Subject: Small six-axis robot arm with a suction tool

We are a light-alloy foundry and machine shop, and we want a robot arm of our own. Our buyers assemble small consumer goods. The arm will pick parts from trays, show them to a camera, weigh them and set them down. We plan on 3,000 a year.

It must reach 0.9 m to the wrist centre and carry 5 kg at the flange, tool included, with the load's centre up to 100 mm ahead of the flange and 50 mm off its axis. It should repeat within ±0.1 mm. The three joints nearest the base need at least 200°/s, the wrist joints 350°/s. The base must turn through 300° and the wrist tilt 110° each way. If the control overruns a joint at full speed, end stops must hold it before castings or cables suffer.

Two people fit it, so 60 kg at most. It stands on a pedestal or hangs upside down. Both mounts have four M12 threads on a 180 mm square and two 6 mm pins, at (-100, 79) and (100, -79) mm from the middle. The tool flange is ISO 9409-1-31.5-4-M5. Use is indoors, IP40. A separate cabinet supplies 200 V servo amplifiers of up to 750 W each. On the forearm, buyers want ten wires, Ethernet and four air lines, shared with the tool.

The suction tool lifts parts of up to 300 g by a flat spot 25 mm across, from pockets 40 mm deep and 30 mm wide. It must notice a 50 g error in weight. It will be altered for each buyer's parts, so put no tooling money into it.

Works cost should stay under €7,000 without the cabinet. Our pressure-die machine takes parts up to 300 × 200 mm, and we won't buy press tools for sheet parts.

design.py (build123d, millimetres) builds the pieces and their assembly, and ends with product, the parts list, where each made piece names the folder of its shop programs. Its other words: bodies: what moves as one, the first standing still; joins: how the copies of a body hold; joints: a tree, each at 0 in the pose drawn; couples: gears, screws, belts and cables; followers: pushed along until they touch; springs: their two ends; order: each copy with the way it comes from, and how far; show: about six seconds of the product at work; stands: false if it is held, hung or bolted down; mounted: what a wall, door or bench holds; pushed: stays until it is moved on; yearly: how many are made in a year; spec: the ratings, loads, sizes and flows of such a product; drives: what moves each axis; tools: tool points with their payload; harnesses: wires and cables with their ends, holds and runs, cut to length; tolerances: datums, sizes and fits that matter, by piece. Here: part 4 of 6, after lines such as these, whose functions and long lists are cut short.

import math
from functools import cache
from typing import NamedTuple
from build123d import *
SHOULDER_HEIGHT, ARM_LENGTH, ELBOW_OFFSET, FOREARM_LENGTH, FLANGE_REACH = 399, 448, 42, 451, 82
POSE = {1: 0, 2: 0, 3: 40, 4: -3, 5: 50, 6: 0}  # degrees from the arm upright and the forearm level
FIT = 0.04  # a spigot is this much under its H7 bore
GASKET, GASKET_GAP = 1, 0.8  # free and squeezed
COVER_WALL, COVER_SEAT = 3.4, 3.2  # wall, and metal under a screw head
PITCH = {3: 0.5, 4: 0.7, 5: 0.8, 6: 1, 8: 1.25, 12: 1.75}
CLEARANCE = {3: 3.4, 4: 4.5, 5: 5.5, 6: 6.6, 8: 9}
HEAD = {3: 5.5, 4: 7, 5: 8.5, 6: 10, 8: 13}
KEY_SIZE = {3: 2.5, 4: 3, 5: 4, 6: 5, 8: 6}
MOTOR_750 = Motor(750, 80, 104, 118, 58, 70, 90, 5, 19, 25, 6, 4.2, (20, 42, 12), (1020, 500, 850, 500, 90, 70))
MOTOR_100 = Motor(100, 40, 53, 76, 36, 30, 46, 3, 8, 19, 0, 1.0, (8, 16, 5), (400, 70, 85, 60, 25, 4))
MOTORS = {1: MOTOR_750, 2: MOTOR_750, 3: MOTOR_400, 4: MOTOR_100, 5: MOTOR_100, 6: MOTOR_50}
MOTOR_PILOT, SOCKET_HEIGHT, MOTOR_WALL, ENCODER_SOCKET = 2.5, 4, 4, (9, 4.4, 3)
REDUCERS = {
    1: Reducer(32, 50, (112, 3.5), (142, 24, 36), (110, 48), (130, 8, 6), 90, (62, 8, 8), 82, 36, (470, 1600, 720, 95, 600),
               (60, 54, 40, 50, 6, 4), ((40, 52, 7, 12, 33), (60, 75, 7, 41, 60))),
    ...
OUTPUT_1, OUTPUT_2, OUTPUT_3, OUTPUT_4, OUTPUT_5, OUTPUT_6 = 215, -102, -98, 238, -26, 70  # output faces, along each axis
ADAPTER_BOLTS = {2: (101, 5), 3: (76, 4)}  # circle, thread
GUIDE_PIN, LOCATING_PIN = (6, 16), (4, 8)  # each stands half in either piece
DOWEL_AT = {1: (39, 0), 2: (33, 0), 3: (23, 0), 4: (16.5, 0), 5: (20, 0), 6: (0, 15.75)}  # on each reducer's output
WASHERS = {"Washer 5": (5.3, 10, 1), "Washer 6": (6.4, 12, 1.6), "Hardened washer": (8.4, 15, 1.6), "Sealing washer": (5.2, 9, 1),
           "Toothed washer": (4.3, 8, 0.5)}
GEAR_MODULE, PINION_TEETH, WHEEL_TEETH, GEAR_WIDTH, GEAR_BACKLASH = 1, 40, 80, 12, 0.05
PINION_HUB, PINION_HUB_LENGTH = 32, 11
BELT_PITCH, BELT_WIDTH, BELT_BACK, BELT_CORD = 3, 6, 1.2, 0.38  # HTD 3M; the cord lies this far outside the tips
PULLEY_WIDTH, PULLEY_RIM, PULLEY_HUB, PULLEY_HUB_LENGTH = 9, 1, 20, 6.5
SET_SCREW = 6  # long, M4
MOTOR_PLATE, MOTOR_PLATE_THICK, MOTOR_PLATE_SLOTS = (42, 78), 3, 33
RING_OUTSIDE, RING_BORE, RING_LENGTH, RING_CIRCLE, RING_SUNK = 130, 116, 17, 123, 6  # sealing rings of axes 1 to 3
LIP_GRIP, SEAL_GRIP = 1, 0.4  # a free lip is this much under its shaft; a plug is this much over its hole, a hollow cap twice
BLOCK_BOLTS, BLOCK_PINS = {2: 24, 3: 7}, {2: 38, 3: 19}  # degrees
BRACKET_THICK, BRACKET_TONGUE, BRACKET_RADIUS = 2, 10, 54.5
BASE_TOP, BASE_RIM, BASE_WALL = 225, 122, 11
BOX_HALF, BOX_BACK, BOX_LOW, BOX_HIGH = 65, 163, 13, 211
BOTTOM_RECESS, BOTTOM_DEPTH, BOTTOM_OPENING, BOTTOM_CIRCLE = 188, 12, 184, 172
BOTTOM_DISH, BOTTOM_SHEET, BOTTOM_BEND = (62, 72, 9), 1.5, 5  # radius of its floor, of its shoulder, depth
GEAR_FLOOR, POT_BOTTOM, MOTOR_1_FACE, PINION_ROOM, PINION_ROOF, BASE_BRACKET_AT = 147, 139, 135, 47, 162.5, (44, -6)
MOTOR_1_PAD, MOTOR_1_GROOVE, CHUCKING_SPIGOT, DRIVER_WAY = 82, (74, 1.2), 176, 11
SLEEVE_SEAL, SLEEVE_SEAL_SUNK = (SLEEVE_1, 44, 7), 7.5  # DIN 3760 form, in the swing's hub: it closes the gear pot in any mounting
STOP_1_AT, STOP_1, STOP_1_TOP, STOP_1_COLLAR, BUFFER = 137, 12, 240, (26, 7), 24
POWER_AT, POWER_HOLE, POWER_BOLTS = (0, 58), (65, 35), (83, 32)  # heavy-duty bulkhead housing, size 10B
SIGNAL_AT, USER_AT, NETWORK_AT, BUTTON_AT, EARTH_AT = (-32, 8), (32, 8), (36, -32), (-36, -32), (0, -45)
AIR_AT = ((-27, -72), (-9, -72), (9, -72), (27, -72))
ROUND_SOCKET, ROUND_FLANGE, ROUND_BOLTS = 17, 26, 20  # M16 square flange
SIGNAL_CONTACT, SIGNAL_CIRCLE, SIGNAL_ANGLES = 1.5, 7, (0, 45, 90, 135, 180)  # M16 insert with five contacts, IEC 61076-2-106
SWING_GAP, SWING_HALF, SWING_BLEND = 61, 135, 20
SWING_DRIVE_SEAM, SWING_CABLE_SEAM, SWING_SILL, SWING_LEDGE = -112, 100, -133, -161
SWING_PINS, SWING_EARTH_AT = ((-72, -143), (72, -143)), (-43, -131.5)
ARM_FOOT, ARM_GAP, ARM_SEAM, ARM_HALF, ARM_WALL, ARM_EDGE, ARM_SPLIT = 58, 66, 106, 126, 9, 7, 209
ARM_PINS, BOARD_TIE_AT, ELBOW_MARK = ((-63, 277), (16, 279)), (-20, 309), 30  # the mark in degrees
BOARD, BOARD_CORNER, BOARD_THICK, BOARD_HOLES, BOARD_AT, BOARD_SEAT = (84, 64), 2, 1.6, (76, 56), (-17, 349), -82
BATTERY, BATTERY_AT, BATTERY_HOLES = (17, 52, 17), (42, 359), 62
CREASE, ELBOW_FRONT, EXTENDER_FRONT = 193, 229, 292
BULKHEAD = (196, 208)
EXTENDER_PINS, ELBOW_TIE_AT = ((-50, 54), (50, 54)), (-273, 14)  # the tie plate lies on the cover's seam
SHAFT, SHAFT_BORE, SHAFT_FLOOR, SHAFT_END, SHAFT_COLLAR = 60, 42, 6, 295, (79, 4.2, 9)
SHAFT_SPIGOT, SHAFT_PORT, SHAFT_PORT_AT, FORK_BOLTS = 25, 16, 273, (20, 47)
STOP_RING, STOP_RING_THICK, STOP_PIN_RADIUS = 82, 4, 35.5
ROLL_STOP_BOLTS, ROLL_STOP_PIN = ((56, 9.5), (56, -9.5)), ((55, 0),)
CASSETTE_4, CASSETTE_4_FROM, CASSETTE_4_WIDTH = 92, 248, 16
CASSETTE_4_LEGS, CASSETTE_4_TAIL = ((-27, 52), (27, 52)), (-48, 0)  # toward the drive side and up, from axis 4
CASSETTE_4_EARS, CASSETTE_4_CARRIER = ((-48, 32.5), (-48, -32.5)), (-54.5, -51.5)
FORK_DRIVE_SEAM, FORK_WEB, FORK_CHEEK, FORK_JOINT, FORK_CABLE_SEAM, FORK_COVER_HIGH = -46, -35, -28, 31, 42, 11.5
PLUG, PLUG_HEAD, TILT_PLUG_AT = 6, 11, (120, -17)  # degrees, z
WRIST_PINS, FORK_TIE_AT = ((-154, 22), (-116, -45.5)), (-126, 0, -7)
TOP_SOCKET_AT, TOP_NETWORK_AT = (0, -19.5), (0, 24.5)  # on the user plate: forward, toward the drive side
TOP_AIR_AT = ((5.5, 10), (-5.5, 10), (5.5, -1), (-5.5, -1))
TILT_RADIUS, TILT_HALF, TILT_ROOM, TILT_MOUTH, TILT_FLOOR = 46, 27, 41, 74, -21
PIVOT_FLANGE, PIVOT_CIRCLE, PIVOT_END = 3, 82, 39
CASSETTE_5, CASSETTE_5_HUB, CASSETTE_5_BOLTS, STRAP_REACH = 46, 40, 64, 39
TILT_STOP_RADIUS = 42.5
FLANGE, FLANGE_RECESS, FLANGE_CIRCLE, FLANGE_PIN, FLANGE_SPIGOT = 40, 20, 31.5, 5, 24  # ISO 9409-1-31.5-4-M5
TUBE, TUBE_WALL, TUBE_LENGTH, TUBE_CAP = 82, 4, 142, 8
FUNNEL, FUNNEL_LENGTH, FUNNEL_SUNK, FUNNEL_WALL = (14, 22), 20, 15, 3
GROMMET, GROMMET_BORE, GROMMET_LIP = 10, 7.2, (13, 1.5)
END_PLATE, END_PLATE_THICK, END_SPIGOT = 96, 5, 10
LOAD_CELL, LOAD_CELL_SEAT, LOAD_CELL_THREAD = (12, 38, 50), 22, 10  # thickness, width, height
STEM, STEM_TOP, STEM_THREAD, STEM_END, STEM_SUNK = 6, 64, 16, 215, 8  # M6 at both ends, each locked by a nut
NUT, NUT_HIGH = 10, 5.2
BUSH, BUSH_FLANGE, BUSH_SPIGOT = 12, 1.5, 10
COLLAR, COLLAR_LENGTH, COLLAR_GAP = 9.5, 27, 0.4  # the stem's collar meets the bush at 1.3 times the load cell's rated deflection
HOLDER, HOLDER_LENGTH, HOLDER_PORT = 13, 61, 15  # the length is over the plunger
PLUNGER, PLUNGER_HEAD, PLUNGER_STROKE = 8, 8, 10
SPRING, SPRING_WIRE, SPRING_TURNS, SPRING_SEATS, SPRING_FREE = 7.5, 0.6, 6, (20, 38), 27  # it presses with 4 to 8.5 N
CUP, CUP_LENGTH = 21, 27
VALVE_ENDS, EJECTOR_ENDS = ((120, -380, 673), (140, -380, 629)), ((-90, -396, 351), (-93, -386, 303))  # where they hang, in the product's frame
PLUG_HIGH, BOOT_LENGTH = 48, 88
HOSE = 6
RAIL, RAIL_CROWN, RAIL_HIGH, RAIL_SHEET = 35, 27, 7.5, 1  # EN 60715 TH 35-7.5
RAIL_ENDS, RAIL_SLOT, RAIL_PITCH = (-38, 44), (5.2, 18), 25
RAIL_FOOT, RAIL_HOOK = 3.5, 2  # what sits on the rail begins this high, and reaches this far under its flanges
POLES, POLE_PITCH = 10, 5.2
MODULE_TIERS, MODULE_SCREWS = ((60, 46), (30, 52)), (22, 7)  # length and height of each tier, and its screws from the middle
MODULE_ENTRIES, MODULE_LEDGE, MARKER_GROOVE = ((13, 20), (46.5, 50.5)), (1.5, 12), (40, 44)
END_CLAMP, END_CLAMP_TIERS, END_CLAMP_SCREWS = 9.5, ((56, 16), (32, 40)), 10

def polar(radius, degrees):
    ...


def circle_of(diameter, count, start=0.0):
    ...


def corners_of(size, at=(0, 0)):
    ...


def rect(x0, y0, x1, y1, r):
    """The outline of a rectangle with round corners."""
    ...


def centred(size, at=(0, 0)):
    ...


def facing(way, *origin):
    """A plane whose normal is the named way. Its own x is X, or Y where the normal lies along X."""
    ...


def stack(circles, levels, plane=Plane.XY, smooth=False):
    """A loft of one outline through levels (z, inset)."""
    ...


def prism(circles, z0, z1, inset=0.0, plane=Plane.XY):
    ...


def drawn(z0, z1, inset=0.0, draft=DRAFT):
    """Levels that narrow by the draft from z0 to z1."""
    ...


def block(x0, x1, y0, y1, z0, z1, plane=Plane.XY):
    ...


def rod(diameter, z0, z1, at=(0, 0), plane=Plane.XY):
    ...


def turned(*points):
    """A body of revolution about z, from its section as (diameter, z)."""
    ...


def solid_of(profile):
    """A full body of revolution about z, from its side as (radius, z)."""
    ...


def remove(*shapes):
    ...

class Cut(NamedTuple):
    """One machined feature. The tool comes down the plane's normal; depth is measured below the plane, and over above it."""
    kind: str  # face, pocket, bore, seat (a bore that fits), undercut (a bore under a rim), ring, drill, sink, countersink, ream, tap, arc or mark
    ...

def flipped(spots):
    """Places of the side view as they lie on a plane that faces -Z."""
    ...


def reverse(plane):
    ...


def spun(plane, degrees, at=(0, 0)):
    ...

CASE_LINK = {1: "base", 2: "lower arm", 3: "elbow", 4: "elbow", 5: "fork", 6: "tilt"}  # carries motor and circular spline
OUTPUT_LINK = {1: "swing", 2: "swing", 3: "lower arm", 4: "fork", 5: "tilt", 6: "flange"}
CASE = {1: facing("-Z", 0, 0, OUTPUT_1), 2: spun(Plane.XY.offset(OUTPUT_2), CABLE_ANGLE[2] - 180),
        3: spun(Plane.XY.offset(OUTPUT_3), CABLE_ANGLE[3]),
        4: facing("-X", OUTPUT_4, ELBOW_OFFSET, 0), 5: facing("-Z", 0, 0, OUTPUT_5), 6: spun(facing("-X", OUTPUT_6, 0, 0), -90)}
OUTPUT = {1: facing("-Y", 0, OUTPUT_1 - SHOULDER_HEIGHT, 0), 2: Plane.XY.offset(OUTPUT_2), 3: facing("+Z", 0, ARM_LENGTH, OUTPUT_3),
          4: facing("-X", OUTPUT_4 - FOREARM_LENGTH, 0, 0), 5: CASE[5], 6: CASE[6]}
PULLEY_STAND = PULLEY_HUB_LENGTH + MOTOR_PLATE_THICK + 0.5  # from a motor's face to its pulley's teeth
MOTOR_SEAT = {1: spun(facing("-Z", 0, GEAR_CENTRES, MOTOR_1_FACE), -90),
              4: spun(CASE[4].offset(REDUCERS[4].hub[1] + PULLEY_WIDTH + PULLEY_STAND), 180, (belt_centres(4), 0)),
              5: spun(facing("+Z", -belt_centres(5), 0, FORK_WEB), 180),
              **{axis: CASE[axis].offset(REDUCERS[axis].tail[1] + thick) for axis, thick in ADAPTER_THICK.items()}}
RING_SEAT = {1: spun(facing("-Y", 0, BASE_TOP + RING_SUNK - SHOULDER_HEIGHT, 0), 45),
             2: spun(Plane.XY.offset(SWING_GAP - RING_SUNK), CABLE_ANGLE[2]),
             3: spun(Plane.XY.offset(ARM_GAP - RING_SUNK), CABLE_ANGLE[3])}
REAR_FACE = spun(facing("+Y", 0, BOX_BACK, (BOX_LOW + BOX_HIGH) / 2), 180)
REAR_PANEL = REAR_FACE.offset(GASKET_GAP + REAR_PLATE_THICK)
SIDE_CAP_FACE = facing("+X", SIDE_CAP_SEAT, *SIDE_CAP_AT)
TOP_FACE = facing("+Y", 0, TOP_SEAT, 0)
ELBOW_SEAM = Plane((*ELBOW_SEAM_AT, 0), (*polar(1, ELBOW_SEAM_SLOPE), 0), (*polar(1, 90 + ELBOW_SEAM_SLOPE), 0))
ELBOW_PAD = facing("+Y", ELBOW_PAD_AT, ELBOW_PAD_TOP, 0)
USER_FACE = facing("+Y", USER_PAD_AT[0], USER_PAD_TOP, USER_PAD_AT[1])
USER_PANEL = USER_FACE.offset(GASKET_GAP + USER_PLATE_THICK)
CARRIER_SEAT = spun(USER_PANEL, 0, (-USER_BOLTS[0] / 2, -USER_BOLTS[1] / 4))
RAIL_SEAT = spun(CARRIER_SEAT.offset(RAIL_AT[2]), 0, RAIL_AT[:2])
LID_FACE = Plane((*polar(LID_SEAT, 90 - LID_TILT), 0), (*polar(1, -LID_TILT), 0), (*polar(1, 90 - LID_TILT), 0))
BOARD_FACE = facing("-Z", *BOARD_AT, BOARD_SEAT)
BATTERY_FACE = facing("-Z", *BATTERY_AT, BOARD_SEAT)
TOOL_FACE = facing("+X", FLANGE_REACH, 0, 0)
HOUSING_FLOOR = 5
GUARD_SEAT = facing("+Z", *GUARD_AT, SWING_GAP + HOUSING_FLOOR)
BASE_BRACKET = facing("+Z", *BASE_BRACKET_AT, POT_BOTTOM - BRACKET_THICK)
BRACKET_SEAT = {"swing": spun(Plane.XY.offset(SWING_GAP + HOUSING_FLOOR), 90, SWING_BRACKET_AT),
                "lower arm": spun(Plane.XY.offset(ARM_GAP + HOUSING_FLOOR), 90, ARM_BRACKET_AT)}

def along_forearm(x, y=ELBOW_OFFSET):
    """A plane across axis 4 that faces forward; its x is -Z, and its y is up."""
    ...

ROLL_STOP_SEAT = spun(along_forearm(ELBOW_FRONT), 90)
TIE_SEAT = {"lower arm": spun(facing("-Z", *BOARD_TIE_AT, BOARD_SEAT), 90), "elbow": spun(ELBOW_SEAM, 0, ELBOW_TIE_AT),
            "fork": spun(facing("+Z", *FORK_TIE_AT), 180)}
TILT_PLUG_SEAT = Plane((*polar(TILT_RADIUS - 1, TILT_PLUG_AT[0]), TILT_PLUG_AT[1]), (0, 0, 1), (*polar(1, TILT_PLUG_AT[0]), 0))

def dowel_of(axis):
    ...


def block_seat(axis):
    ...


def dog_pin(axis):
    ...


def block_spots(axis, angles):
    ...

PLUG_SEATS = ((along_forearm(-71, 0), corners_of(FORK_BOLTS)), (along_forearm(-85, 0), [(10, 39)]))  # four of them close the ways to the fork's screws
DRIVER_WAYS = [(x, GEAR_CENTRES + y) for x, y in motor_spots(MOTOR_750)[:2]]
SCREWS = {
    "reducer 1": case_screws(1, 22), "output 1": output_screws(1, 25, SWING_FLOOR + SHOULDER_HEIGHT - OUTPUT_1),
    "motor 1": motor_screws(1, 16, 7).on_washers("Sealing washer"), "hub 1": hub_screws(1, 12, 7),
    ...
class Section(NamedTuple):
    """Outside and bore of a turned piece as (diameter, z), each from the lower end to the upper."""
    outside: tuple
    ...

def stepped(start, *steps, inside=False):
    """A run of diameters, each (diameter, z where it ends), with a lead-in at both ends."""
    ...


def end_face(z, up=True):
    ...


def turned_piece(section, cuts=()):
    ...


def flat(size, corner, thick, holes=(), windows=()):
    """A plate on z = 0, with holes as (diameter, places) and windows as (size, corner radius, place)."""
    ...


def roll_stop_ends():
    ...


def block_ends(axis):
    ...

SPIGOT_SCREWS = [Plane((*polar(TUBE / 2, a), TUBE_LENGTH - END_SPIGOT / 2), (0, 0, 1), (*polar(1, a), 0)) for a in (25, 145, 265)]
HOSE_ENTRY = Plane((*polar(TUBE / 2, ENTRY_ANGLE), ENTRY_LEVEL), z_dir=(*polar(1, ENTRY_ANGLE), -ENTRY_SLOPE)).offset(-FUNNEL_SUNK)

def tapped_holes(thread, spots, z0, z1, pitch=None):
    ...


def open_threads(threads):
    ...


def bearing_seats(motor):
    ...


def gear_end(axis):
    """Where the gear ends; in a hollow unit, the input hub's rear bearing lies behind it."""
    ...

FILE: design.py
def make_protection_plug():
    return turned_piece(Section(stepped(-5, (PLUG + SEAL_GRIP, 0), (PLUG_HEAD, 2.5))))


def make_sealing_cap(bore):
    return turned_piece(Section(stepped(-5, (bore + 2 * SEAL_GRIP, 0))), [Cut("sink", "hollow", end_face(-5, False), bore - 4, 3)])


def make_stop_buffer():
    """A sleeve that is stretched over the stop pin of axis 1."""
    low, top = STOP_1_COLLAR[1], STOP_1_TOP - BOX_HIGH + 1
    return turned_piece(Section(stepped(low, (BUFFER, top)), stepped(low, (STOP_1 - SEAL_GRIP, top), inside=True)))


def socket_block(plane, size, pockets):
    """Adds a block behind the plane to the piece being built, with pockets as (place along x, length, width, depth)."""
    add(block(-size[0] / 2, size[0] / 2, -size[1] / 2, size[1] / 2, -size[2], 0, plane))
    remove([block(x - long / 2, x + long / 2, -wide / 2, wide / 2, -deep, 0, plane) for x, long, wide, deep in pockets])


CASSETTE_4_MOUTH = Plane((*CASSETTE_4_TAIL, -72), (0, 1, 0), (0, 0, -1))
CASSETTE_5_MOUTH = facing("-X", -8, 0, FORK_CABLE_SEAM + 3.5)
CASSETTE_4_NOSE, CASSETTE_4_LEADS, CASSETTE_4_PLUGS, CASSETTE_5_LEADS = SHAFT_PORT_AT - CASSETTE_4_FROM, 42, (13, -10.7), (-12, 27, 16)


def make_roll_cassette():
    """The fixed shell of the wound flexible circuit, on two legs. Its tail lies in a stiff carrier, which is screwed to the bulkhead
    and ends behind it in a socket block."""
    (outer, inner), foot = CASSETTE_4_CARRIER, BULKHEAD[1] - CASSETTE_4_FROM
    ear = foot + SCREWS["cassette tail"].grip
    with BuildPart() as shell:
        add(rod(CASSETTE_4, 0, CASSETTE_4_WIDTH))
        for leg in CASSETTE_4_LEGS:
            add(prism(((*leg, 4.2), (0.6 * leg[0], 0.6 * leg[1], 10)), 0, 2))
            add(rod(8, foot, 0, leg))
        add([block(outer, 0, -10, 10, 0, 3), block(outer, inner, -10, 10, -62, 3)])
        add([prism([(x, y, 5) for x, y in CASSETTE_4_EARS], foot + 2, ear), *(rod(8, foot, ear, spot) for spot in CASSETTE_4_EARS)])
        socket_block(CASSETTE_4_MOUTH, (48, 10, 14), [(CASSETTE_4_PLUGS[0], 19.1, 7.1, 6), (CASSETTE_4_PLUGS[1], 24, 5.2, 4.5)])
        remove(rod(SHAFT + 12.2, 0, CASSETTE_4_WIDTH), [rod(CLEARANCE[4], foot, 2, spot) for spot in CASSETTE_4_LEGS + CASSETTE_4_EARS])
    return shell.part


def make_roll_cassette_hub():
    """Its leads leave under an overhanging nose: they lie along the shaft while the hub is slid on, and are then drawn into the cross hole."""
    back, front = CASSETTE_4_WIDTH + 0.5, CASSETTE_4_NOSE + 5
    with BuildPart() as hub:
        add(rod(SHAFT + 12, 0, back))
        add([block(0, SHAFT / 2 + 6, -7, 7, back, front), block(-CASSETTE_4_LEADS - 5, 0, -7, 7, back, back + 3),
             block(-CASSETTE_4_LEADS - 5, -CASSETTE_4_LEADS, -7, 7, back, front)])
        remove(rod(SHAFT, 0, 40), rod(4, 0, SHAFT, plane=facing("+X", 0, 0, CASSETTE_4_NOSE)))
    return hub.part


def make_tilt_cassette():
    low, (x, y, z) = TILT_HALF - 4, CASSETTE_5_LEADS
    with BuildPart() as shell:
        add(rod(CASSETTE_5 - FIT, low, PIVOT_END - 1))
        add(prism([(u, v, 4) for u, v in flipped(SCREWS["cassette 5"].spots)], low, low + 2))
        add([prism(((0, 0, 5), (x, y, 5)), low, low + 2), rod(9, z, low, (x, y))])
        remove(rod(CASSETTE_5_HUB + 0.2, low + 3, PIVOT_END),
               [rod(CLEARANCE[3], low, low + 2, spot) for spot in flipped(SCREWS["cassette 5"].spots)])
    return shell.part


def tilt_hub_threads():
    return tapped_holes(3, SCREWS["strap hub"].spots, FORK_CABLE_SEAM, FORK_CABLE_SEAM - 6)


def make_tilt_cassette_hub():
    with BuildPart() as hub:
        add(rod(CASSETTE_5_HUB, TILT_HALF - 0.9, FORK_CABLE_SEAM))
        socket_block(CASSETTE_5_MOUTH, (28, 7, 9), [(-5.5, 14.2, 5.5, 4.5), (8, *ENCODER_SOCKET)])
        open_threads(tilt_hub_threads())
    return hub.part


def make_measurement_board():
    return flat(BOARD, BOARD_CORNER, BOARD_THICK, [(3.2, corners_of(BOARD_HOLES))])


def make_battery():
    with BuildPart() as pack:
        add(flat((10, BATTERY_HOLES + 8), 4, 2, [(CLEARANCE[3], SCREWS["battery"].spots)]))
        add(flat(BATTERY[:2], 2, BATTERY[2]))
    return pack.part


def make_power_socket():
    with BuildPart() as socket:
        add(flat((POWER_BOLTS[0] + 10, POWER_BOLTS[1] + 11), 4, 5, [(CLEARANCE[4], corners_of(POWER_BOLTS))]))
        add([prism(rect(*centred(POWER_HOLE), 4), -20, 0, 0.4), prism(rect(*centred(POWER_HOLE), 4), 0, 29, -3.5)])
        remove(prism(rect(*centred(POWER_HOLE), 4), 10, 29, 1))
    return socket.part


def make_round_socket():
    with BuildPart() as socket:
        add(flat((ROUND_FLANGE, ROUND_FLANGE), 2.5, 3, [(CLEARANCE[3], corners_of((ROUND_BOLTS, ROUND_BOLTS)))]))
        add(turned((0, -12), (ROUND_SOCKET, -12), (ROUND_SOCKET, 0), (19, 0), (19, 17), (15, 17), (15, 7), (0, 7)))
    return socket.part


def make_signal_socket():
    """Its insert takes no user plug, and its plug enters no user socket."""
    with BuildPart() as socket:
        add(make_round_socket())
        remove([rod(SIGNAL_CONTACT, 0, 7, polar(SIGNAL_CIRCLE / 2, angle)) for angle in SIGNAL_ANGLES])
    return socket.part


def hexagon(flats, z0, z1):
    return Solid.extrude(Face(Wire.make_polygon([(*polar(flats / math.sqrt(3), a), z0) for a in range(0, 360, 60)])), (0, 0, z1 - z0))


def make_network_socket():
    with BuildPart() as socket:
        add([rod(12, -12, 19), hexagon(15, 0, 4)])
        remove(rod(9.5, 9, 19), block(-3.85, 3.85, -2.2, 2.2, -12, -9))
    return socket.part


def make_air_port():
    with BuildPart() as port:
        add([rod(8, -8, 0), rod(7, -13, -8), hexagon(9, 0, 5)])
        remove(rod(5, -1, 5), rod(2.5, -13, 0))
    return port.part


def make_push_in_fitting():
    with BuildPart() as fitting:
        add([rod(5, -3, 0), hexagon(9, 0, 4), solid_of(((4.5, 4), (5.5, 6), (5.5, 14), (4.5, 14), (4.5, 15), (5.5, 15), (5.5, 17)))])
        remove(rod(2.5, -3, 17), rod(HOSE, 16, 17))
    return fitting.part


def make_brake_button():  # in its notched guard ring
    with BuildPart() as button:
        add(turned((0, -24), (14, -24), (14, -10), (16, -10), (16, 0), (36, 0), (36, 14), (30, 14), (30, 4), (22, 4), (22, 11), (0, 11)))
        remove([block(-5, 5, y - 4, y + 4, 6, 14) for y in (16, -16)])
    return button.part


def make_grommet():
    half, (lip, thick) = FUNNEL_WALL / 2, GROMMET_LIP
    side = [(GROMMET, half), (lip, half), (lip, half + thick), (GROMMET_BORE, half + thick)]
    with BuildPart() as grommet:
        add(turned(*side, *[(d, -z) for d, z in side[::-1]]))
        ends = grommet.edges().group_by(Axis.Z)
        fillet(ends[0] + ends[-1], 1)
    return grommet.part


def make_user_plug():
    with BuildPart() as plug:
        add(turned((0, 17), (19, 17), (19, 8), (24, 8), (24, 21), (20, 22), (20, 27), (22, 28), (22, 35), (14, 37), (14, PLUG_HIGH - 7),
                   (0, PLUG_HIGH - 7)))
    return plug.part


def make_plug_boot():
    with BuildPart() as boot:
        add(solid_of(((8, PLUG_HIGH - 11), (8, PLUG_HIGH + 4), (5, PLUG_HIGH + 7.5))))
        add(rod(13, 0, BOOT_LENGTH, plane=facing("+Y", 0, 0, PLUG_HIGH)))
        remove(rod(14, 0, PLUG_HIGH - 7))
    return boot.part


def across_rail(half):
    """An outline across the mounting rail, from one of its halves."""
    with BuildSketch(Plane.XZ) as side:
        Polygon(*half, *[(-x, z) for x, z in half[::-1]], align=None)
    return side.sketch


def rail_foot():
    """Half the foot that hooks under the rail's flanges."""
    edge, under = RAIL / 2, RAIL_HIGH - RAIL_SHEET
    return [(edge, RAIL_HIGH), (edge, under), (edge - RAIL_HOOK, under), (edge - RAIL_HOOK, RAIL_FOOT)]


def make_mounting_rail():
    crown, t, (start, end) = RAIL_CROWN / 2, RAIL_SHEET, RAIL_ENDS
    hat = across_rail([(crown, 0), (crown, RAIL_HIGH - t), (RAIL / 2, RAIL_HIGH - t), (RAIL / 2, RAIL_HIGH), (crown - t, RAIL_HIGH), (crown - t, t)])
    with BuildPart() as rail:
        extrude(Pos(0, start) * hat, end - start, dir=(0, 1, 0))
        with BuildSketch():
            with Locations([(0, k * RAIL_PITCH) for k in (-1.5, -0.5, 0.5, 1.5)]):
                SlotOverall(RAIL_SLOT[1], RAIL_SLOT[0], rotation=90)
        extrude(amount=t, mode=Mode.SUBTRACT)
    return rail.part


def make_terminal_module():
    """A row of two-tier poles, each with a screw and a wire entry on either side of each tier."""
    ((lower, low), (upper, high)), (ledge, ledge_top) = MODULE_TIERS, MODULE_LEDGE
    half, poles = POLES * POLE_PITCH / 2, [(k - (POLES - 1) / 2) * POLE_PITCH for k in range(POLES)]
    face = lower / 2
    side = across_rail([*rail_foot(), (face + ledge, RAIL_FOOT), (face + ledge, ledge_top), (face, ledge_top), (face, MARKER_GROOVE[0]),
                        (face - 1, MARKER_GROOVE[0]), (face - 1, MARKER_GROOVE[1]), (face, MARKER_GROOVE[1]), (face, low), (upper / 2, low),
                        (upper / 2, high)])
    with BuildPart() as module:
        extrude(side, half, both=True)
        for (length, top), screws, (sill, lintel) in zip(MODULE_TIERS, MODULE_SCREWS, MODULE_ENTRIES):
            for way in (1, -1):
                x, mouth = way * screws, way * length / 2
                remove([rod(3.8, top - 2, top, (x, y)) for y in poles], [block(x - 1.5, x + 1.5, y - 0.3, y + 0.3, top - 3, top) for y in poles],
                       [block(mouth - 4, mouth + 4, y - 2, y + 2, sill, lintel) for y in poles])
    return module.part


def make_end_clamp():
    """Its two screws draw the foot tight under the rail's flanges."""
    (lower, low), (upper, high) = END_CLAMP_TIERS
    side = across_rail([*rail_foot(), (lower / 2, RAIL_FOOT), (lower / 2, low), (upper / 2, low + 6), (upper / 2, high)])
    with BuildPart() as clamp:
        extrude(side, END_CLAMP / 2, both=True)
        for x in (END_CLAMP_SCREWS, -END_CLAMP_SCREWS):
            remove(rod(6, high - 2, high, (x, 0)), block(x - 2.5, x + 2.5, -0.4, 0.4, high - 3, high))
    return clamp.part


def hanging(ends):
    """The place of something that hangs in a line, from one end to the other, and its length."""
    way = Vector(ends[1]) - Vector(ends[0])
    return Plane(ends[0], way.cross(Vector(0, 1, 0)), way).location, round(way.length)


def make_hand_valve():
    length = hanging(VALVE_ENDS)[1]
    with BuildPart() as valve:
        add(Section(stepped(0, (11, 3), (14, 14), (19, length - 14), (14, length - 3), (11, length)), ((4, 0), (4, length))).body())
        add(rod(17, 3, 16, plane=facing("+X", 0, 0, length / 2)))
    return valve.part


def make_valve_knob():
    with BuildPart() as knob:
        add([rod(16, 0, 5), stack(rect(-9, -4, 9, 4, 2), drawn(5, 17))])
    return knob.part


def make_ejector():
    length = hanging(EJECTOR_ENDS)[1]
    with BuildPart() as ejector:
        add(Section(stepped(0, (11, 12), (9.5, length - 12), (11, length)), ((3, 0), (3, length))).body())
        remove(rod(2, 0, 6, plane=facing("+Y", 0, 0, length / 2)))
    return ejector.part


def load_cell_threads():
    return tapped_holes(6, [(0, 0)], 0, LOAD_CELL_THREAD) + tapped_holes(6, [(0, 0)], LOAD_CELL[2], LOAD_CELL[2] - LOAD_CELL_THREAD)


def make_load_cell():
    thick, wide, high = LOAD_CELL
    with BuildPart() as cell:
        add(flat((thick, wide), 1, high))
        remove(block(-thick, thick, -wide, wide / 4, 12, 15), block(-thick, thick, -wide / 4, wide, high - 15, high - 12),
               rod(13, -thick, thick, plane=facing("+X", 0, 0, high / 2)))
        open_threads(load_cell_threads())
    return cell.part


HOLDER_MOUTH = facing("+Y", 0, HOLDER / 2 - 1, HOLDER_PORT)


def holder_threads():
    return [*tapped_holes(STEM, [(0, 0)], 0, STEM_SUNK + 2),
            {"male": False, "d": 5, "pitch": PITCH[5], "from": list(HOLDER_MOUTH.origin), "to": [0, 2, HOLDER_PORT]}]


def make_cup_holder():
    """The hose's port opens into the bore that leads through spring and plunger to the cup."""
    end, (floor, collar) = HOLDER_LENGTH - PLUNGER_HEAD - PLUNGER_STROKE, SPRING_SEATS
    with BuildPart() as holder:
        add(Section(stepped(0, (HOLDER, HOLDER_LENGTH / 2), (HOLDER - 1, end))).body())
        remove(rod(5, HOLDER_PORT - 3, floor), rod(PLUNGER + 1.5, floor, collar + 3), rod(PLUNGER, floor, end))
        remove(rod(10.5, 0, 2, plane=HOLDER_MOUTH), rod(5, -4, 0, plane=HOLDER_MOUTH))
        open_threads(holder_threads()[:1])
    return holder.part


def plunger_threads():
    return tapped_holes(6, [(0, 0)], HOLDER_LENGTH, HOLDER_LENGTH - 7)


def make_plunger():
    collar = SPRING_SEATS[1]
    with BuildPart() as plunger:
        add(Section(stepped(collar, (PLUNGER + 1.5 - FIT, collar + 3), (PLUNGER - FIT, HOLDER_LENGTH - PLUNGER_HEAD), (HOLDER - 1, HOLDER_LENGTH)),
                    ((4, collar), (4, HOLDER_LENGTH))).body())
        open_threads(plunger_threads())
    return plunger.part


def make_plunger_spring():
    high = SPRING_SEATS[1] - SPRING_SEATS[0] - SPRING_WIRE
    with BuildPart() as spring:
        coil = Edge.make_helix(high / SPRING_TURNS, high, SPRING / 2, (0, 0, SPRING_SEATS[0] + SPRING_WIRE / 2))
        with BuildSketch(Plane(coil @ 0, z_dir=coil % 0)):
            Circle(SPRING_WIRE / 2)
        sweep(path=coil, is_frenet=True)
    return spring.part


def make_suction_cup():
    with BuildPart() as cup:
        add([rod(6, -6, 0), hexagon(13, 0, 6)])
        add(turned((0, 6), (11, 6), (11, 11), (CUP - 3, 16), (11, 20), (CUP, CUP_LENGTH), (CUP - 2, CUP_LENGTH), (8, 21), (0, 21)))
        remove(rod(3, -6, CUP_LENGTH))
    return cup.part


@cache
def make_screw(standard, thread, length):
    """Socket screws: cap, button or countersunk head, or a set screw."""
    tip = min(0.12 * thread, 0.6)
    head = {"ISO4762": ((thread, 0), (HEAD[thread], 0), (HEAD[thread], 0.9 * thread), (0.9 * HEAD[thread], thread)),
            "ISO7380": ((thread, 0), (min(1.9 * thread, 10.5), 0), (min(1.9 * thread, 10.5), 0.08 * thread), (1.58 * thread, 0.24 * thread),
                        (0.8 * thread, 0.55 * thread)),
            "ISO10642": ((thread, -0.62 * thread), (2.24 * thread, 0)), "ISO4026": ((thread, 0),)}[standard]
    top = head[-1][1]
    with BuildPart() as screw:
        add(turned((0, -length), (thread - 2 * tip, -length), (thread, tip - length), *head, (0, top)))
        remove(hexagon(KEY_SIZE[thread] if standard == "ISO4762" else 0.55 * thread, top - 0.45 * thread, top))
    return screw.part


def make_tapping_screw():
    return turned_piece(Section(((0.6, -13), (2.9, -10.7), (2.9, 0), (5.5, 0), (5.5, 1.4), (3.6, 2.4))))


def make_dowel(diameter, length):
    return turned_piece(Section(stepped(0, (diameter, length))))


def make_washer(name):
    bore, outside, thick = WASHERS[name]
    return turned_piece(Section(((outside, 0), (outside, thick)), ((bore, 0), (bore, thick))))


def make_nut():
    with BuildPart() as nut:
        add(hexagon(NUT, 0, NUT_HIGH))
        Hole(STEM / 2)
    return nut.part


# ================================================================ the links in their pose, and every copy's body and place
FRAME = {"base": Location()}
FRAME["swing"] = Rot(0, 0, POSE[1]) * Plane((0, 0, SHOULDER_HEIGHT), (0, -1, 0), (-1, 0, 0)).location
FRAME["lower arm"] = FRAME["swing"] * Rot(0, 0, -POSE[2])
FRAME["elbow"] = FRAME["lower arm"] * Pos(0, ARM_LENGTH) * Rot(0, 0, -POSE[3])
FRAME["fork"] = FRAME["elbow"] * Pos(FOREARM_LENGTH, ELBOW_OFFSET) * Rot(POSE[4], 0, 0)
FRAME["tilt"] = FRAME["fork"] * Rot(0, 0, -POSE[5])
FRAME["flange"] = FRAME["tilt"] * Rot(POSE[6], 0, 0)
COPIES, BODIES, PIN_JOINS = {}, {link: [] for link in FRAME}, []


def site(piece, link, plane=Plane.XY, spots=((0, 0),), body=None):
    """Books copies of a piece at spots of a plane in a link's frame, and gives their names."""
    names = []
    for spot in spots:
        COPIES.setdefault(piece, []).append(FRAME[link] * plane.location * Pos(*spot))
        names.append(f"{piece}-{len(COPIES[piece])}")
    BODIES.setdefault(body or link, []).extend(names)
    return names


def placed(piece, shape):
    return [place * shape for place in COPIES[piece]]


def point(link, *at, plane=Plane.XY):
    return [round(v, 3) for v in (FRAME[link] * plane.location * Pos(*at)).position]


def way(link, *along, plane=Plane.XY):
    place = FRAME[link] * plane.location
    return [round(v, 6) for v in (place * Pos(*along)).position - place.position]


def screw_name(screws):
    return {"ISO4762": "Screw", "ISO7380": "Button screw",
            "ISO10642": "Countersunk screw"}[screws.standard] + f" M{screws.thread}x{screws.length}"


def pinned(pin, holder, link, plane, spots):
    """Books dowels that stand half above a plane and are set in the holder."""
    copies = site("Guide pin" if pin == GUIDE_PIN else "Locating pin", link, plane.offset(-pin[1] / 2), spots)
    PIN_JOINS.extend([copy, holder + "-1", "glue" if pin == GUIDE_PIN else "press"] for copy in copies)
    return copies


def on(seat, plane):
    """A plane of a piece, in the frame of the link in which that piece has its seat."""
    return Plane(seat.location * plane.location)


def squeezed(face):
    """Where a gasket lies on a face."""
    return face.offset((GASKET_GAP - GASKET) / 2)


for link, names in {"base": ["Base"], "swing": ["Swing", "Swing cover", "Swing cable housing", "Swing cable cover"],
                    "lower arm": ["Lower arm", "Arm cover", "Arm cable housing", "Arm cable cover"],
                    "elbow": ["Elbow housing", "Extender"], "fork": ["Fork", "Belt cover", "Wrist cable housing", "Wrist cover",
                            "Tilt cassette hub"], "tilt": ["Tilt housing", "Pivot ring", "Tilt cassette"]}.items():
    for name in names:
        site(name, link)

# Drives. Where a gear or belt stage lies between, the wave generator is a body of its own.
INPUT_BODY = {axis: f"input {axis}" if REDUCERS[axis].hub else f"rotor {axis}" for axis in REDUCERS}
ROTOR_SEAT = {**MOTOR_SEAT, 1: spun(MOTOR_SEAT[1], 180 / PINION_TEETH)}
MOTOR_COPIES, REDUCER_COPIES, PINS = {}, {}, {}
for axis, link in CASE_LINK.items():
    size, seat = f"{MOTORS[axis].watts} W", MOTOR_SEAT[axis]
    MOTOR_COPIES[axis] = [*site(f"Motor {size}", link, seat), *site(f"Stator {size}", link, seat),
                          *site(f"Rotor {size}", link, ROTOR_SEAT[axis], body=f"rotor {axis}"),
                          *site(f"Brake {size}", link, seat), *site(f"Encoder {size}", link, seat),
                          *(site(f"Motor bearing {size}", link, seat.offset(z))[0] for z in bearing_seats(MOTORS[axis]))]
    REDUCER_COPIES[axis] = [*site(f"Wave generator {axis}", link, CASE[axis], body=INPUT_BODY[axis]),
                            *site(f"Flexspline {axis}", OUTPUT_LINK[axis], OUTPUT[axis]),
                            *site(f"Circular spline {axis}", link, CASE[axis]), *site(f"Output bearing {axis}", link, CASE[axis]),
                            *site(f"Output ring {axis}", OUTPUT_LINK[axis], OUTPUT[axis])]
    for bore, outside, _, z, _ in REDUCERS[axis].bearings:
        holder, seat = (link, CASE[axis]) if z == gear_end(axis) else (OUTPUT_LINK[axis], OUTPUT[axis])
        REDUCER_COPIES[axis] += site(f"Input bearing {bore}x{outside}", holder, seat.offset(z))
    holder = {1: "Output ring 1", 2: "Swing", 3: "Lower arm", 4: "Roll shaft", 5: "Tilt housing", 6: "Tool flange"}[axis]
    PINS[f"output {axis}"] = pinned(dowel_of(axis), holder, OUTPUT_LINK[axis], OUTPUT[axis], [DOWEL_AT[axis]])
PINION_SEAT = reverse(ROTOR_SEAT[1]).offset(3)
site("Pinion", "base", PINION_SEAT, body="rotor 1")
site("Set screw", "base", on(PINION_SEAT, facing("-X", -MOTOR_750.shaft / 2 - SET_SCREW, 0, PINION_HUB_LENGTH / 2)), body="rotor 1")
site("O-ring 1", "base", MOTOR_SEAT[1].offset(-MOTOR_1_GROOVE[1] / 2))
site("Gear wheel", "base", CASE[1].offset(REDUCERS[1].hub[1]), body="input 1")
for axis in (4, 5):
    link, pulley_seat, hub_face = CASE_LINK[axis], reverse(MOTOR_SEAT[axis]).offset(PULLEY_STAND - PULLEY_HUB_LENGTH), CASE[axis].offset(REDUCERS[axis].hub[1])
    site("Motor plate", link, MOTOR_SEAT[axis].offset(-MOTOR_PLATE_THICK))
    site("Motor pulley", link, pulley_seat, body=f"rotor {axis}")
    site("Set screw", link, on(pulley_seat, facing("+X", MOTOR_100.shaft / 2 - 0.5 + SET_SCREW, 0, PULLEY_HUB_LENGTH / 2)), body=f"rotor {axis}")
    site("Reducer pulley", link, hub_face if axis == 4 else spun(reverse(hub_face.offset(PULLEY_WIDTH)), 45), body=f"input {axis}")
    site(f"Belt {axis}", link, spun(hub_face.offset((PULLEY_WIDTH - BELT_WIDTH) / 2), 180 * (axis == 5)))
for axis, joint in ((2, "Shoulder"), (3, "Elbow")):
    link, tail = CASE_LINK[axis], CASE[axis].offset(REDUCERS[axis].tail[1])
    site(f"{joint} adapter", link, tail)
    site(f"O-ring {axis}", link, tail.offset(8.35))
    dog_seat = CASE[axis].offset(REDUCERS[axis].flange[1])
    site(f"{joint} dog", link, dog_seat)
    PINS[f"dog {axis}"] = pinned(GUIDE_PIN, f"Circular spline {axis}", link, dog_seat, dog_pin(axis))
    site(f"{joint} stop", OUTPUT_LINK[axis], block_seat(axis))
    PINS[f"block {axis}"] = pinned(GUIDE_PIN, f"{joint} stop", OUTPUT_LINK[axis], block_seat(axis), block_spots(axis, BLOCK_PINS))
    for end in block_ends(axis):
        site(f"{joint} pad", OUTPUT_LINK[axis], on(block_seat(axis), end))
for axis, link, seal_link, seal_seat in ((1, "swing", "base", facing("-Z", 0, 0, BASE_TOP)), (2, "lower arm", "swing",
        Plane.XY.offset(SWING_GAP)), (3, "elbow", "lower arm", facing("+Z", 0, ARM_LENGTH, ARM_GAP))):
    site("Sealing ring", link, RING_SEAT[axis])
    site("Main seal", seal_link, seal_seat)
# At the shoulder the tongue points outward: the tie lies beside the motor's cool encoder cap, and the harness clears its case.
ELBOW_BRACKET = spun(RING_SEAT[3].offset(RING_LENGTH), 0, (BRACKET_RADIUS, 0))
SHOULDER_BRACKET = reverse(spun(RING_SEAT[2].offset(RING_LENGTH + BRACKET_THICK), 0, (BRACKET_RADIUS, 0)))
site("Shoulder bracket", "lower arm", SHOULDER_BRACKET)
BRACKETS = {link: site("Cable bracket", link, seat)[0] for link, seat in {"base": BASE_BRACKET, **BRACKET_SEAT, "elbow": ELBOW_BRACKET}.items()}
TIE_PLATES = {link: site("Tie plate", link, seat)[0] for link, seat in TIE_SEAT.items()}
# Each housing that carries a radial seal sits on two dowels. Their joint faces, the adapters and the tilt lid get flange sealant.
DOWELLED = (("Swing", "Swing cable housing", "swing", Plane.XY.offset(SWING_GAP), SWING_PINS),
            ("Lower arm", "Arm cable housing", "lower arm", Plane.XY.offset(ARM_GAP), ARM_PINS),
            ("Elbow housing", "Extender", "elbow", along_forearm(ELBOW_FRONT), EXTENDER_PINS),
            ("Fork", "Wrist cable housing", "fork", Plane.XY.offset(FORK_JOINT), WRIST_PINS))
for holder, _, link, face, spots in DOWELLED:
    PINS[link] = pinned(LOCATING_PIN, holder, link, face, spots)

# Base
site("Base sleeve", "base", Plane.XY.offset(GEAR_FLOOR))
site("Sleeve seal", "swing", OUTPUT[1].offset(-SLEEVE_SEAL_SUNK))  # the reducer's flange and output face get flange sealant
for name in ("Stop pin", "Stop buffer"):
    site(name, "base", facing("+Z", 0, STOP_1_AT, BOX_HIGH - 1))
site("Sealing cap", "base", Plane.XY.offset(BASE_TOP), DRIVER_WAYS)
site("Side cap", "base", SIDE_CAP_FACE)
site("Bottom cover", "base", Plane.XY.offset(BOTTOM_DEPTH - BOTTOM_DISH[2]))
site("Rear gasket", "base", squeezed(REAR_FACE))
site("Rear plate", "base", REAR_FACE.offset(GASKET_GAP))
REAR_FITTINGS = [copy for name, spots in (("Power socket", [POWER_AT]), ("Signal socket", [SIGNAL_AT]), ("Round socket", [USER_AT]),
                                          ("Network socket", [NETWORK_AT]), ("Brake button", [BUTTON_AT]), ("Air port", AIR_AT))
                 for copy in site(name, "base", REAR_PANEL, spots)]

# Swing and lower arm
site("Top gasket", "swing", squeezed(TOP_FACE))
site("Top cover", "swing", TOP_FACE.offset(GASKET_GAP))
for name, link, seam in (("Swing gasket", "swing", SWING_DRIVE_SEAM), ("Swing cable gasket", "swing", SWING_CABLE_SEAM),
                         ("Arm gasket", "lower arm", -ARM_SEAM), ("Arm gasket", "lower arm", ARM_SEAM),
                         ("Wrist gasket", "fork", FORK_DRIVE_SEAM), ("Wrist gasket", "fork", FORK_CABLE_SEAM)):
    site(name, link, squeezed(Plane.XY.offset(seam if seam > 0 else seam - GASKET_GAP)))
site("Guard plate", "swing", GUARD_SEAT)
site("Sliding film", "swing", spun(facing("-Z", 0, 24, SWING_HALF - COVER_WALL), 90))
site("Sliding film", "lower arm", facing("+Z", -8, 340, ARM_GAP + HOUSING_FLOOR))
site("Measurement board", "lower arm", BOARD_FACE)
site("Battery", "lower arm", BATTERY_FACE)

# Elbow and axis 4
SHAFT_SEAT, HUB_SEAT = along_forearm(OUTPUT_4 - FOREARM_LENGTH, 0), along_forearm(CASSETTE_4_FROM - FOREARM_LENGTH, 0)
ROLL_MOUTH = on(along_forearm(CASSETTE_4_FROM), CASSETTE_4_MOUTH)
site("Elbow gasket", "elbow", squeezed(ELBOW_SEAM))
site("Elbow cover", "elbow", ELBOW_SEAM)
site("Pad plate", "elbow", ELBOW_PAD)
site("Roll stop", "elbow", ROLL_STOP_SEAT)
PINS["roll stop"] = pinned(GUIDE_PIN, "Roll stop", "elbow", ROLL_STOP_SEAT, ROLL_STOP_PIN)
for end in roll_stop_ends():
    site("Roll pad", "elbow", on(ROLL_STOP_SEAT, end))
site("Stop ring", "elbow", along_forearm(OUTPUT_4), body="stop ring")
site("Roll cassette", "elbow", along_forearm(CASSETTE_4_FROM))
site("Roll seal", "elbow", reverse(along_forearm(EXTENDER_FRONT)))
site("Roll shaft", "fork", SHAFT_SEAT)
site("Roll sleeve", "fork", SHAFT_SEAT.offset(SHAFT_FLOOR))
site("Stop dowel", "fork", SHAFT_SEAT.offset(0.8), [(0, STOP_PIN_RADIUS)])
site("Roll cassette hub", "fork", HUB_SEAT)
site("Set screw", "fork", on(HUB_SEAT, facing("+X", (SHAFT - FIT) / 2 + SET_SCREW, 0, CASSETTE_4_NOSE)))

# Wrist
site("User gasket", "fork", squeezed(USER_FACE))
site("User plate", "fork", USER_FACE.offset(GASKET_GAP))
TOP_FITTINGS = [copy for name, spots in (("Air port", TOP_AIR_AT), ("Network socket", [TOP_NETWORK_AT]), ("Round socket", [TOP_SOCKET_AT]))
                for copy in site(name, "fork", USER_PANEL, spots)]
PLUG_COPIES = [copy for seat, spots in PLUG_SEATS for copy in site("Protection plug", "fork", seat, spots)]
site("Cassette strap", "fork", Plane.XY.offset(FORK_CABLE_SEAM))
site("Tilt seal", "fork", Plane.XY.offset(FORK_JOINT))
site("Tilt dowel", "tilt", Plane.XY.offset(-TILT_HALF - 4), [(-TILT_STOP_RADIUS, 0)])
site("Tilt lid", "tilt", LID_FACE)
TILT_PLUG, = site("Protection plug", "tilt", TILT_PLUG_SEAT)
site("Tilt adapter", "tilt", reverse(MOTOR_SEAT[6]))
site("Tool flange", "flange", facing("+X", OUTPUT_6, 0, 0))
site("Grease plug", "flange", reverse(OUTPUT[6].offset(1.6)))
site("Flange seal", "tilt", CASE[6].offset(REDUCERS[6].nose[1] + 1))

# Tool and what feeds it
CELL_SEAT = TOOL_FACE.offset(LOAD_CELL_SEAT)
HOLDER_SEAT = TOOL_FACE.offset(STEM_END)
HOLDER_FITTING = on(HOLDER_SEAT, HOLDER_MOUTH)
COLLAR_SEAT = TOOL_FACE.offset(TUBE_LENGTH + END_PLATE_THICK + BUSH_FLANGE + COLLAR_GAP)
VALVE_SEAT, EJECTOR_SEAT = Plane(hanging(VALVE_ENDS)[0]), Plane(hanging(EJECTOR_ENDS)[0])
site("Tool pin", "flange", TOOL_FACE.offset(-6), [(FLANGE_CIRCLE / 2, 0)])
site("Lattice tube", "flange", TOOL_FACE)
site("Grommet", "flange", on(TOOL_FACE, HOSE_ENTRY))
site("End plate", "flange", reverse(TOOL_FACE.offset(TUBE_LENGTH + END_PLATE_THICK)))
for plane in SPIGOT_SCREWS:
    site("Tapping screw", "flange", on(TOOL_FACE, plane))
site("Stem", "flange", TOOL_FACE)
site("Load cell", "flange", CELL_SEAT)
site("Nut", "flange", CELL_SEAT.offset(LOAD_CELL[2]))
site("Guide bush", "flange", TOOL_FACE.offset(TUBE_LENGTH + END_PLATE_THICK))
site("Stop collar", "flange", COLLAR_SEAT)
site("Nut", "flange", HOLDER_SEAT.offset(-NUT_HIGH))
site("Cup holder", "flange", HOLDER_SEAT)
site("Plunger spring", "flange", HOLDER_SEAT)
site("Plunger", "flange", HOLDER_SEAT, body="plunger")
site("Suction cup", "flange", HOLDER_SEAT.offset(HOLDER_LENGTH), body="plunger")
site("Push-in fitting", "flange", HOLDER_FITTING)
site("Push-in fitting", "fork", USER_PANEL.offset(5), TOP_AIR_AT[:1])
site("User plug", "fork", USER_PANEL, [TOP_SOCKET_AT])
site("Plug boot", "fork", USER_PANEL, [TOP_SOCKET_AT])
site("Rail bracket", "fork", CARRIER_SEAT)
site("Mounting rail", "fork", RAIL_SEAT)
site("Terminal module", "fork", RAIL_SEAT)
site("End clamp", "fork", RAIL_SEAT, circle_of(POLES * POLE_PITCH + END_CLAMP, 2, 90))
# Valve and ejector hang free in their hoses, and are booked on the nearest link
site("Hand valve", "base", VALVE_SEAT, body="fork")
site("Valve knob", "base", Plane(VALVE_SEAT.location * Plane((16, 0, hanging(VALVE_ENDS)[1] / 2), (0, 0, 1), (1, 0, 0)).location),
     body="fork")
site("Ejector", "base", EJECTOR_SEAT, body="flange")

SCREW_COPIES = {name: site(screw_name(screws), screws.link, screws.plane, screws.spots,
                           INPUT_BODY[int(name[-1])] if name.startswith(("hub", "shaft")) else None) for name, screws in SCREWS.items()}
WASHER_COPIES = {name: site(screws.washer, screws.link, screws.seat(), screws.spots) for name, screws in SCREWS.items() if screws.washer}


# ================================================================ order of assembly
def put(copies, link, *moves):
    """A step. Each move is a vector in the link's frame, from the copy's place outward."""
    copies = [name if name[0] == "@" or name.rpartition("-")[2].isdigit() else name + "-1"
              for name in ([copies] if isinstance(copies, str) else copies)]
    if len(moves) > 1:
        return {"put": copies, "path": [way(link, *move) for move in moves]}
    return {"put": copies, "from": way(link, *Vector(moves[0]).normalized()),
            "travel": round(Vector(moves[0]).length)} if moves else {"put": copies}


def drive_home(*names):
    """Screws on drives, stops and brackets, and all set screws, go in with thread locker."""
    return [put(copies, SCREWS[name].link, SCREWS[name].plane.z_dir * (SCREWS[name].length + 2))
            for name in names for copies in (WASHER_COPIES.get(name), SCREW_COPIES[name]) if copies]


def group(name, link, steps, *moves):
    return [{"group": name, "steps": steps}, put("@" + name, link, *moves)]


def lid(name, gasket, cover, travel=40):
    link, out = SCREWS[name].link, SCREWS[name].plane.z_dir * travel
    return [put(gasket, link, out), put(cover, link, out), *drive_home(name)]


def drive_unit(axis, adapter):
    """Motor, adapter and reducer, joined on the bench."""
    link, out = CASE_LINK[axis], -CASE[axis].z_dir * 40
    steps = [put(MOTOR_COPIES[axis], link), put(adapter, link, out), *drive_home(f"motor {axis}"), put(REDUCER_COPIES[axis], link, out),
             *drive_home(f"shaft {axis}")]
    if axis in ADAPTER_BOLTS:
        steps += [*drive_home(f"adapter {axis}"), put(f"O-ring {axis}", link, out * -3)]
    return [*group(f"drive {axis}", link, steps, out * 5), *drive_home(f"reducer {axis}")]


def padded(stop, link, seat, ends):
    """A stop with its two pads bonded on."""
    return [put(f"{stop} stop", link), *(put(f"{stop} pad-{k}", link, on(seat, end).z_dir * 10) for k, end in enumerate(ends, 1))]


def stop_block(axis, joint):
    link = OUTPUT_LINK[axis]
    steps = [*padded(joint, link, block_seat(axis), block_ends(axis)), put(PINS[f"block {axis}"], link, -Z * 20)]
    return [put(PINS[f"output {axis}"], link, Z * 50), *group(f"stop {axis}", link, steps, Z * 50), *drive_home(f"block {axis}")]


def stop_dog(axis, joint):
    return [put(PINS[f"dog {axis}"], CASE_LINK[axis], -Z * 40), put(f"{joint} dog", CASE_LINK[axis], -Z * 40), *drive_home(f"dog {axis}")]


def belt_drive(axis, *moves):
    link, k, out = CASE_LINK[axis], axis - 3, -MOTOR_SEAT[axis].z_dir * 25
    steps = [put(MOTOR_COPIES[axis], link), put(f"Motor plate-{k}", link, out), *drive_home(f"motor {axis}"),
             put(f"Motor pulley-{k}", link, out), put(f"Set screw-{k + 1}", link, MOTOR_SEAT[axis].x_dir * 10)]
    pulley = [put(f"Reducer pulley-{k}", link, CASE[axis].z_dir * 20), *drive_home(f"hub {axis}")]
    belt, motor = [put(f"Belt {axis}", link, CASE[axis].z_dir * 20)], group(f"motor {axis}", link, steps, *moves)
    return (pulley + belt + motor if axis == 4 else motor + belt + pulley) + drive_home(f"plate {axis}")


X, Y, Z = Vector(1, 0, 0), Vector(0, 1, 0), Vector(0, 0, 1)
ORDER = [
    put("Base", "base"), put("Base sleeve", "base", Z * 100),
    *group("motor 1", "base", [put(MOTOR_COPIES[1], "base"), put("Pinion", "base", Z * 30),
                               put("Set screw-1", "base", -PINION_SEAT.x_dir * 10), put("O-ring 1", "base", Z * 30)],
           -Z * 26.5, -Y * 55, -Z * 150), *drive_home("motor 1"),
    put(BRACKETS["base"], "base", -Z * 150), *drive_home("base bracket", "base earth"),
    *group("reducer 1", "base", [put(REDUCER_COPIES[1], "base"), put("Gear wheel", "base", -Z * 20), *drive_home("hub 1")], Z * 100),
    *drive_home("reducer 1", "grease port"),
    put(["Main seal-1", "Sealing cap-1", "Sealing cap-2", *PINS["output 1"], "Stop pin"], "base", Z * 30), put("Stop buffer", "base", Z * 30),
    put("Side cap", "base", X * 20), *drive_home("side cap"),
    *group("swing", "swing", [put("Swing", "swing"), put("Sleeve seal", "swing", -Y * 20), put("Sealing ring-1", "swing", -Y * 30),
                              *drive_home("ring 1"), *stop_block(2, "Shoulder")], Y * 60), *drive_home("output 1"),
    *group("lower arm", "lower arm", [put("Lower arm", "lower arm"), *drive_unit(2, "Shoulder adapter"),
                                      *stop_dog(2, "Shoulder"),
                                      put("Sealing ring-2", "lower arm", Z * 50), *drive_home("ring 2"),
                                      put("Shoulder bracket", "lower arm", Z * 50), *drive_home("bracket 2"),
                                      *stop_block(3, "Elbow"),
                                      put(["Measurement board", "Battery", TIE_PLATES["lower arm"]], "lower arm", -Z * 50),
                                      *drive_home("board", "battery", "lower arm tie plate")], Z * 50, Y * 200),
    *drive_home("output 2"), put(PINS["swing"], "swing", Z * 10),
    *group("swing cable housing", "swing",
           [put("Swing cable housing", "swing"), put("Main seal-2", "swing", -Z * 20), put("Guard plate", "swing", Z * 50),
            *drive_home("guard plate")], Z * 80), *drive_home("swing housing", "swing housing toes"),
    put(BRACKETS["swing"], "swing", Z * 70), *drive_home("swing bracket", "swing earth"),
    *group("elbow", "elbow", [put("Elbow housing", "elbow"), put(REDUCER_COPIES[4], "elbow", X * 70), *drive_home("reducer 4"),
                              *belt_drive(4, -X * 25, Y * 80),
                              *group("stop 4", "elbow", [*padded("Roll", "elbow", ROLL_STOP_SEAT, roll_stop_ends()),
                                                         put(PINS["roll stop"], "elbow", -X * 20)], X * 30), *drive_home("roll stop"),
                              put(PINS["elbow"], "elbow", X * 10), put(TIE_PLATES["elbow"], "elbow", Y * 20), *drive_home("elbow tie plate"),
                              *drive_unit(3, "Elbow adapter"), *stop_dog(3, "Elbow"),
                              put("Sealing ring-3", "elbow", Z * 50), *drive_home("ring 3"), put(BRACKETS["elbow"], "elbow", Z * 50),
                              *drive_home("bracket 3")], Z * 150),
    *drive_home("output 3"), put(PINS["lower arm"], "lower arm", Z * 10),
    *group("arm cable housing", "lower arm", [put("Arm cable housing", "lower arm"), put("Main seal-3", "lower arm", -Z * 20),
                                              put("Sliding film-2", "lower arm", Z * 50)], Z * 60), *drive_home("arm housing"),
    put(BRACKETS["lower arm"], "lower arm", Z * 70), *drive_home("lower arm bracket"),
    *group("roll shaft", "fork", [put("Roll shaft", "fork"), put("Roll sleeve", "fork", X * 130), put("Stop dowel-1", "fork", -X * 15),
                                  put(PINS["output 4"], "fork", -X * 15), put("Stop ring", "fork", -X * 80)], X * 80), *drive_home("output 4"),
    put(["Roll cassette", "Roll cassette hub"], "elbow", X * 130), *drive_home("cassette 4", "cassette tail"),
    put("Set screw-4", "fork", -Z * 10),
    *group("extender", "elbow", [put("Extender", "elbow"), put("Roll seal", "elbow", X * 20)], X * 80), *drive_home("extender"),
    put("Fork", "fork", X * 30), *drive_home("fork"), put(PLUG_COPIES, "fork", X * 20),
    put(PINS["fork"], "fork", Z * 10), put(TIE_PLATES["fork"], "fork", X * 8, Z * 60), *drive_home("fork tie plate"),
    put(REDUCER_COPIES[5], "fork", -Z * 40), *drive_home("reducer 5"), *belt_drive(5, -Z * 100),
    *group("tilt housing", "tilt", [put("Tilt housing", "tilt"), put("Tilt dowel", "tilt", -Z * 15),
                                    put(PINS["output 5"], "tilt", -Z * 15)], Z * 70), *drive_home("output 5"),
    *drive_unit(6, "Tilt adapter"), put("Grease plug", "flange", X * 20), put("Flange seal", "tilt", X * 10),
    *group("tool flange", "flange", [put("Tool flange", "flange"), put(PINS["output 6"], "flange", -X * 15),
                                     put("Tool pin", "flange", X * 15)], X * 20), *drive_home("output 6", "flange"),
    *group("pivot", "tilt", [put("Pivot ring", "tilt"), put(["Tilt cassette", "Tilt cassette hub"], "tilt", -Z * 40),
                             *drive_home("cassette 5")], Z * 30), *drive_home("pivot ring"),
    *group("wrist cable housing", "fork", [put("Wrist cable housing", "fork"), put("Tilt seal", "fork", -Z * 15)], Z * 30),
    *drive_home("wrist housing"),
    put("Cassette strap", "fork", Z * 20), *drive_home("strap hub", "strap"),
    put("Rear gasket", "base", Y * 20),
    *group("rear plate", "base",
           [put("Rear plate", "base"), put(REAR_FITTINGS, "base", Y * 35), *drive_home("power socket", "round sockets", "plate earth")], Y * 45),
    *drive_home("rear plate"), put("Bottom cover", "base", -Z * 20), *drive_home("bottom cover"),
    put("User gasket", "fork", Y * 20),
    *group("user plate", "fork", [put("User plate", "fork"), *(put(copy, "fork", Y * 25) for copy in TOP_FITTINGS),
                                  *drive_home("top socket", "air plugs")], Y * 30), *drive_home("user plate"),
    put("Top gasket", "swing", Y * 25, X * 200), put("Top cover", "swing", Y * 25, X * 200), *drive_home("top cover"),
    *lid("swing cover", "Swing gasket", "Swing cover"),
    {"group": "lined cover", "steps": [put("Swing cable cover", "swing"), put("Sliding film-1", "swing", -Z * 50)]},
    *lid("swing cable cover", "Swing cable gasket", "@lined cover"),
    *lid("arm cover", "Arm gasket-1", "Arm cover"), *lid("arm cable cover", "Arm gasket-2", "Arm cable cover"),
    *lid("elbow cover", "Elbow gasket", "Elbow cover", 60),
    *lid("belt cover", "Wrist gasket-1", "Belt cover"), *lid("wrist cover", "Wrist gasket-2", "Wrist cover"),
    *drive_home("belt cover plugs", "wrist cover plugs"),
    put("Tilt lid", "tilt", LID_FACE.z_dir * 20), *drive_home("tilt lid"), put(TILT_PLUG, "tilt", TILT_PLUG_SEAT.z_dir * 10),
    put("Pad plate", "elbow", Y * 20), *drive_home("pad plate"),
    put("Rail bracket", "fork", Y * 20), *drive_home("rail bracket"), put("Mounting rail", "fork", Y * 20), *drive_home("rail"),
    put("Terminal module", "fork", -Z * 75), put("End clamp-1", "fork", -Z * 25), put("End clamp-2", "fork", Z * 15),
    put("Push-in fitting-2", "fork", Y * 20), put("User plug", "fork", Y * 20), put("Plug boot", "fork", Y * 20),
    *group("tube", "flange", [put("Lattice tube", "flange"), put("Load cell", "flange", X * 130), *drive_home("load cell"),
                              put("Grommet", "flange", on(TOOL_FACE, HOSE_ENTRY).z_dir * 15)], X * 20),
    *drive_home("tool"),
    *group("stem", "flange", [put("Stem", "flange"), put("Nut", "flange", -X * 20)], X * 90),
    *group("end plate", "flange", [put("End plate", "flange"), put("Guide bush", "flange", X * 15)], X * 95),
    put("Stop collar", "flange", X * 60), put("Nut-2", "flange", X * 20),
    put(["Cup holder", "Plunger", "Plunger spring"], "flange", X * 15), put("Push-in fitting-1", "flange", Z * 10),
    put("Suction cup", "flange", X * 10),
    *(put(f"Tapping screw-{k}", "flange", on(TOOL_FACE, plane).z_dir * 12)
      for k, plane in enumerate(SPIGOT_SCREWS, 1)),
    put(["Hand valve", "Valve knob"], "base", X * 40), put("Ejector", "base", -X * 40),
]


# The drivers, the contactors and the two-channel stop circuit that opens them are in the controller's cabinet. Rails, all from there:
#   motors    three phases to 200 V from one driver each, 4.2 / 4.2 / 2.6 / 1 / 1 / 0.6 A (three times that for seconds), by the power socket
#   brakes    24 V, 0.3 A each, one output a brake, by the power socket; the button on the rear plate asks for their release
#   board     24 V, 0.15 A and an RS-485 pair, by the signal socket; it makes 5 V, 0.5 A for the six encoders and reads them
#   backup    3.6 V from the battery beside the board, to the encoders' turn counters
#   user      ten wires (49 V, 0.5 A), Ethernet and four air hoses (5 bar), from the rear plate to the forearm
#   earth     from the power socket to a lug each on base, rear plate and swing, and to every motor, whose flange earths its link
#   screens   each by its drain wire, at both ends; the board takes them to the lower arm through its four screws
#   tool      24 V and the weight signal on the user wires, by the tool cable to the transmitter, which feeds the load cell
# Axis 1 twists the harness in the base's sleeve, axes 2 and 3 swing a loop in their cable housings, and flexible circuits cross axes 4 and 5.
# Hoses and Ethernet cross axis 4 in a coil round it, tied on both sides.
HOST_NETS = ["+24V", "GND", "HOST_A", "HOST_B", "SCREEN"]
USER_NETS = [f"USER{k}" for k in range(1, 11)]
COLOURS = ("white", "brown", "green", "yellow", "grey", "pink", "blue", "red", "black", "violet")
ENCODER_COLOURS = ("red", "black", "orange", "blue", "white", "grey")
BUNDLE = 8  # from a bracket's tongue to the middle of the harness


def encoder_nets(axis):
    return ["+5V", "GND", "VBAT", f"ENC{axis}_A", f"ENC{axis}_B", "SCREEN"]


def wires(nets, kinds, amps, start, end):
    """Wires on neighbouring pins; start and end are (end's name, first pin)."""
    return [[net, f"{start[0]}.{start[1] + k}", f"{end[0]}.{end[1] + k}", kind, load]
            for k, (net, kind, load) in enumerate(zip(nets, kinds, amps))]
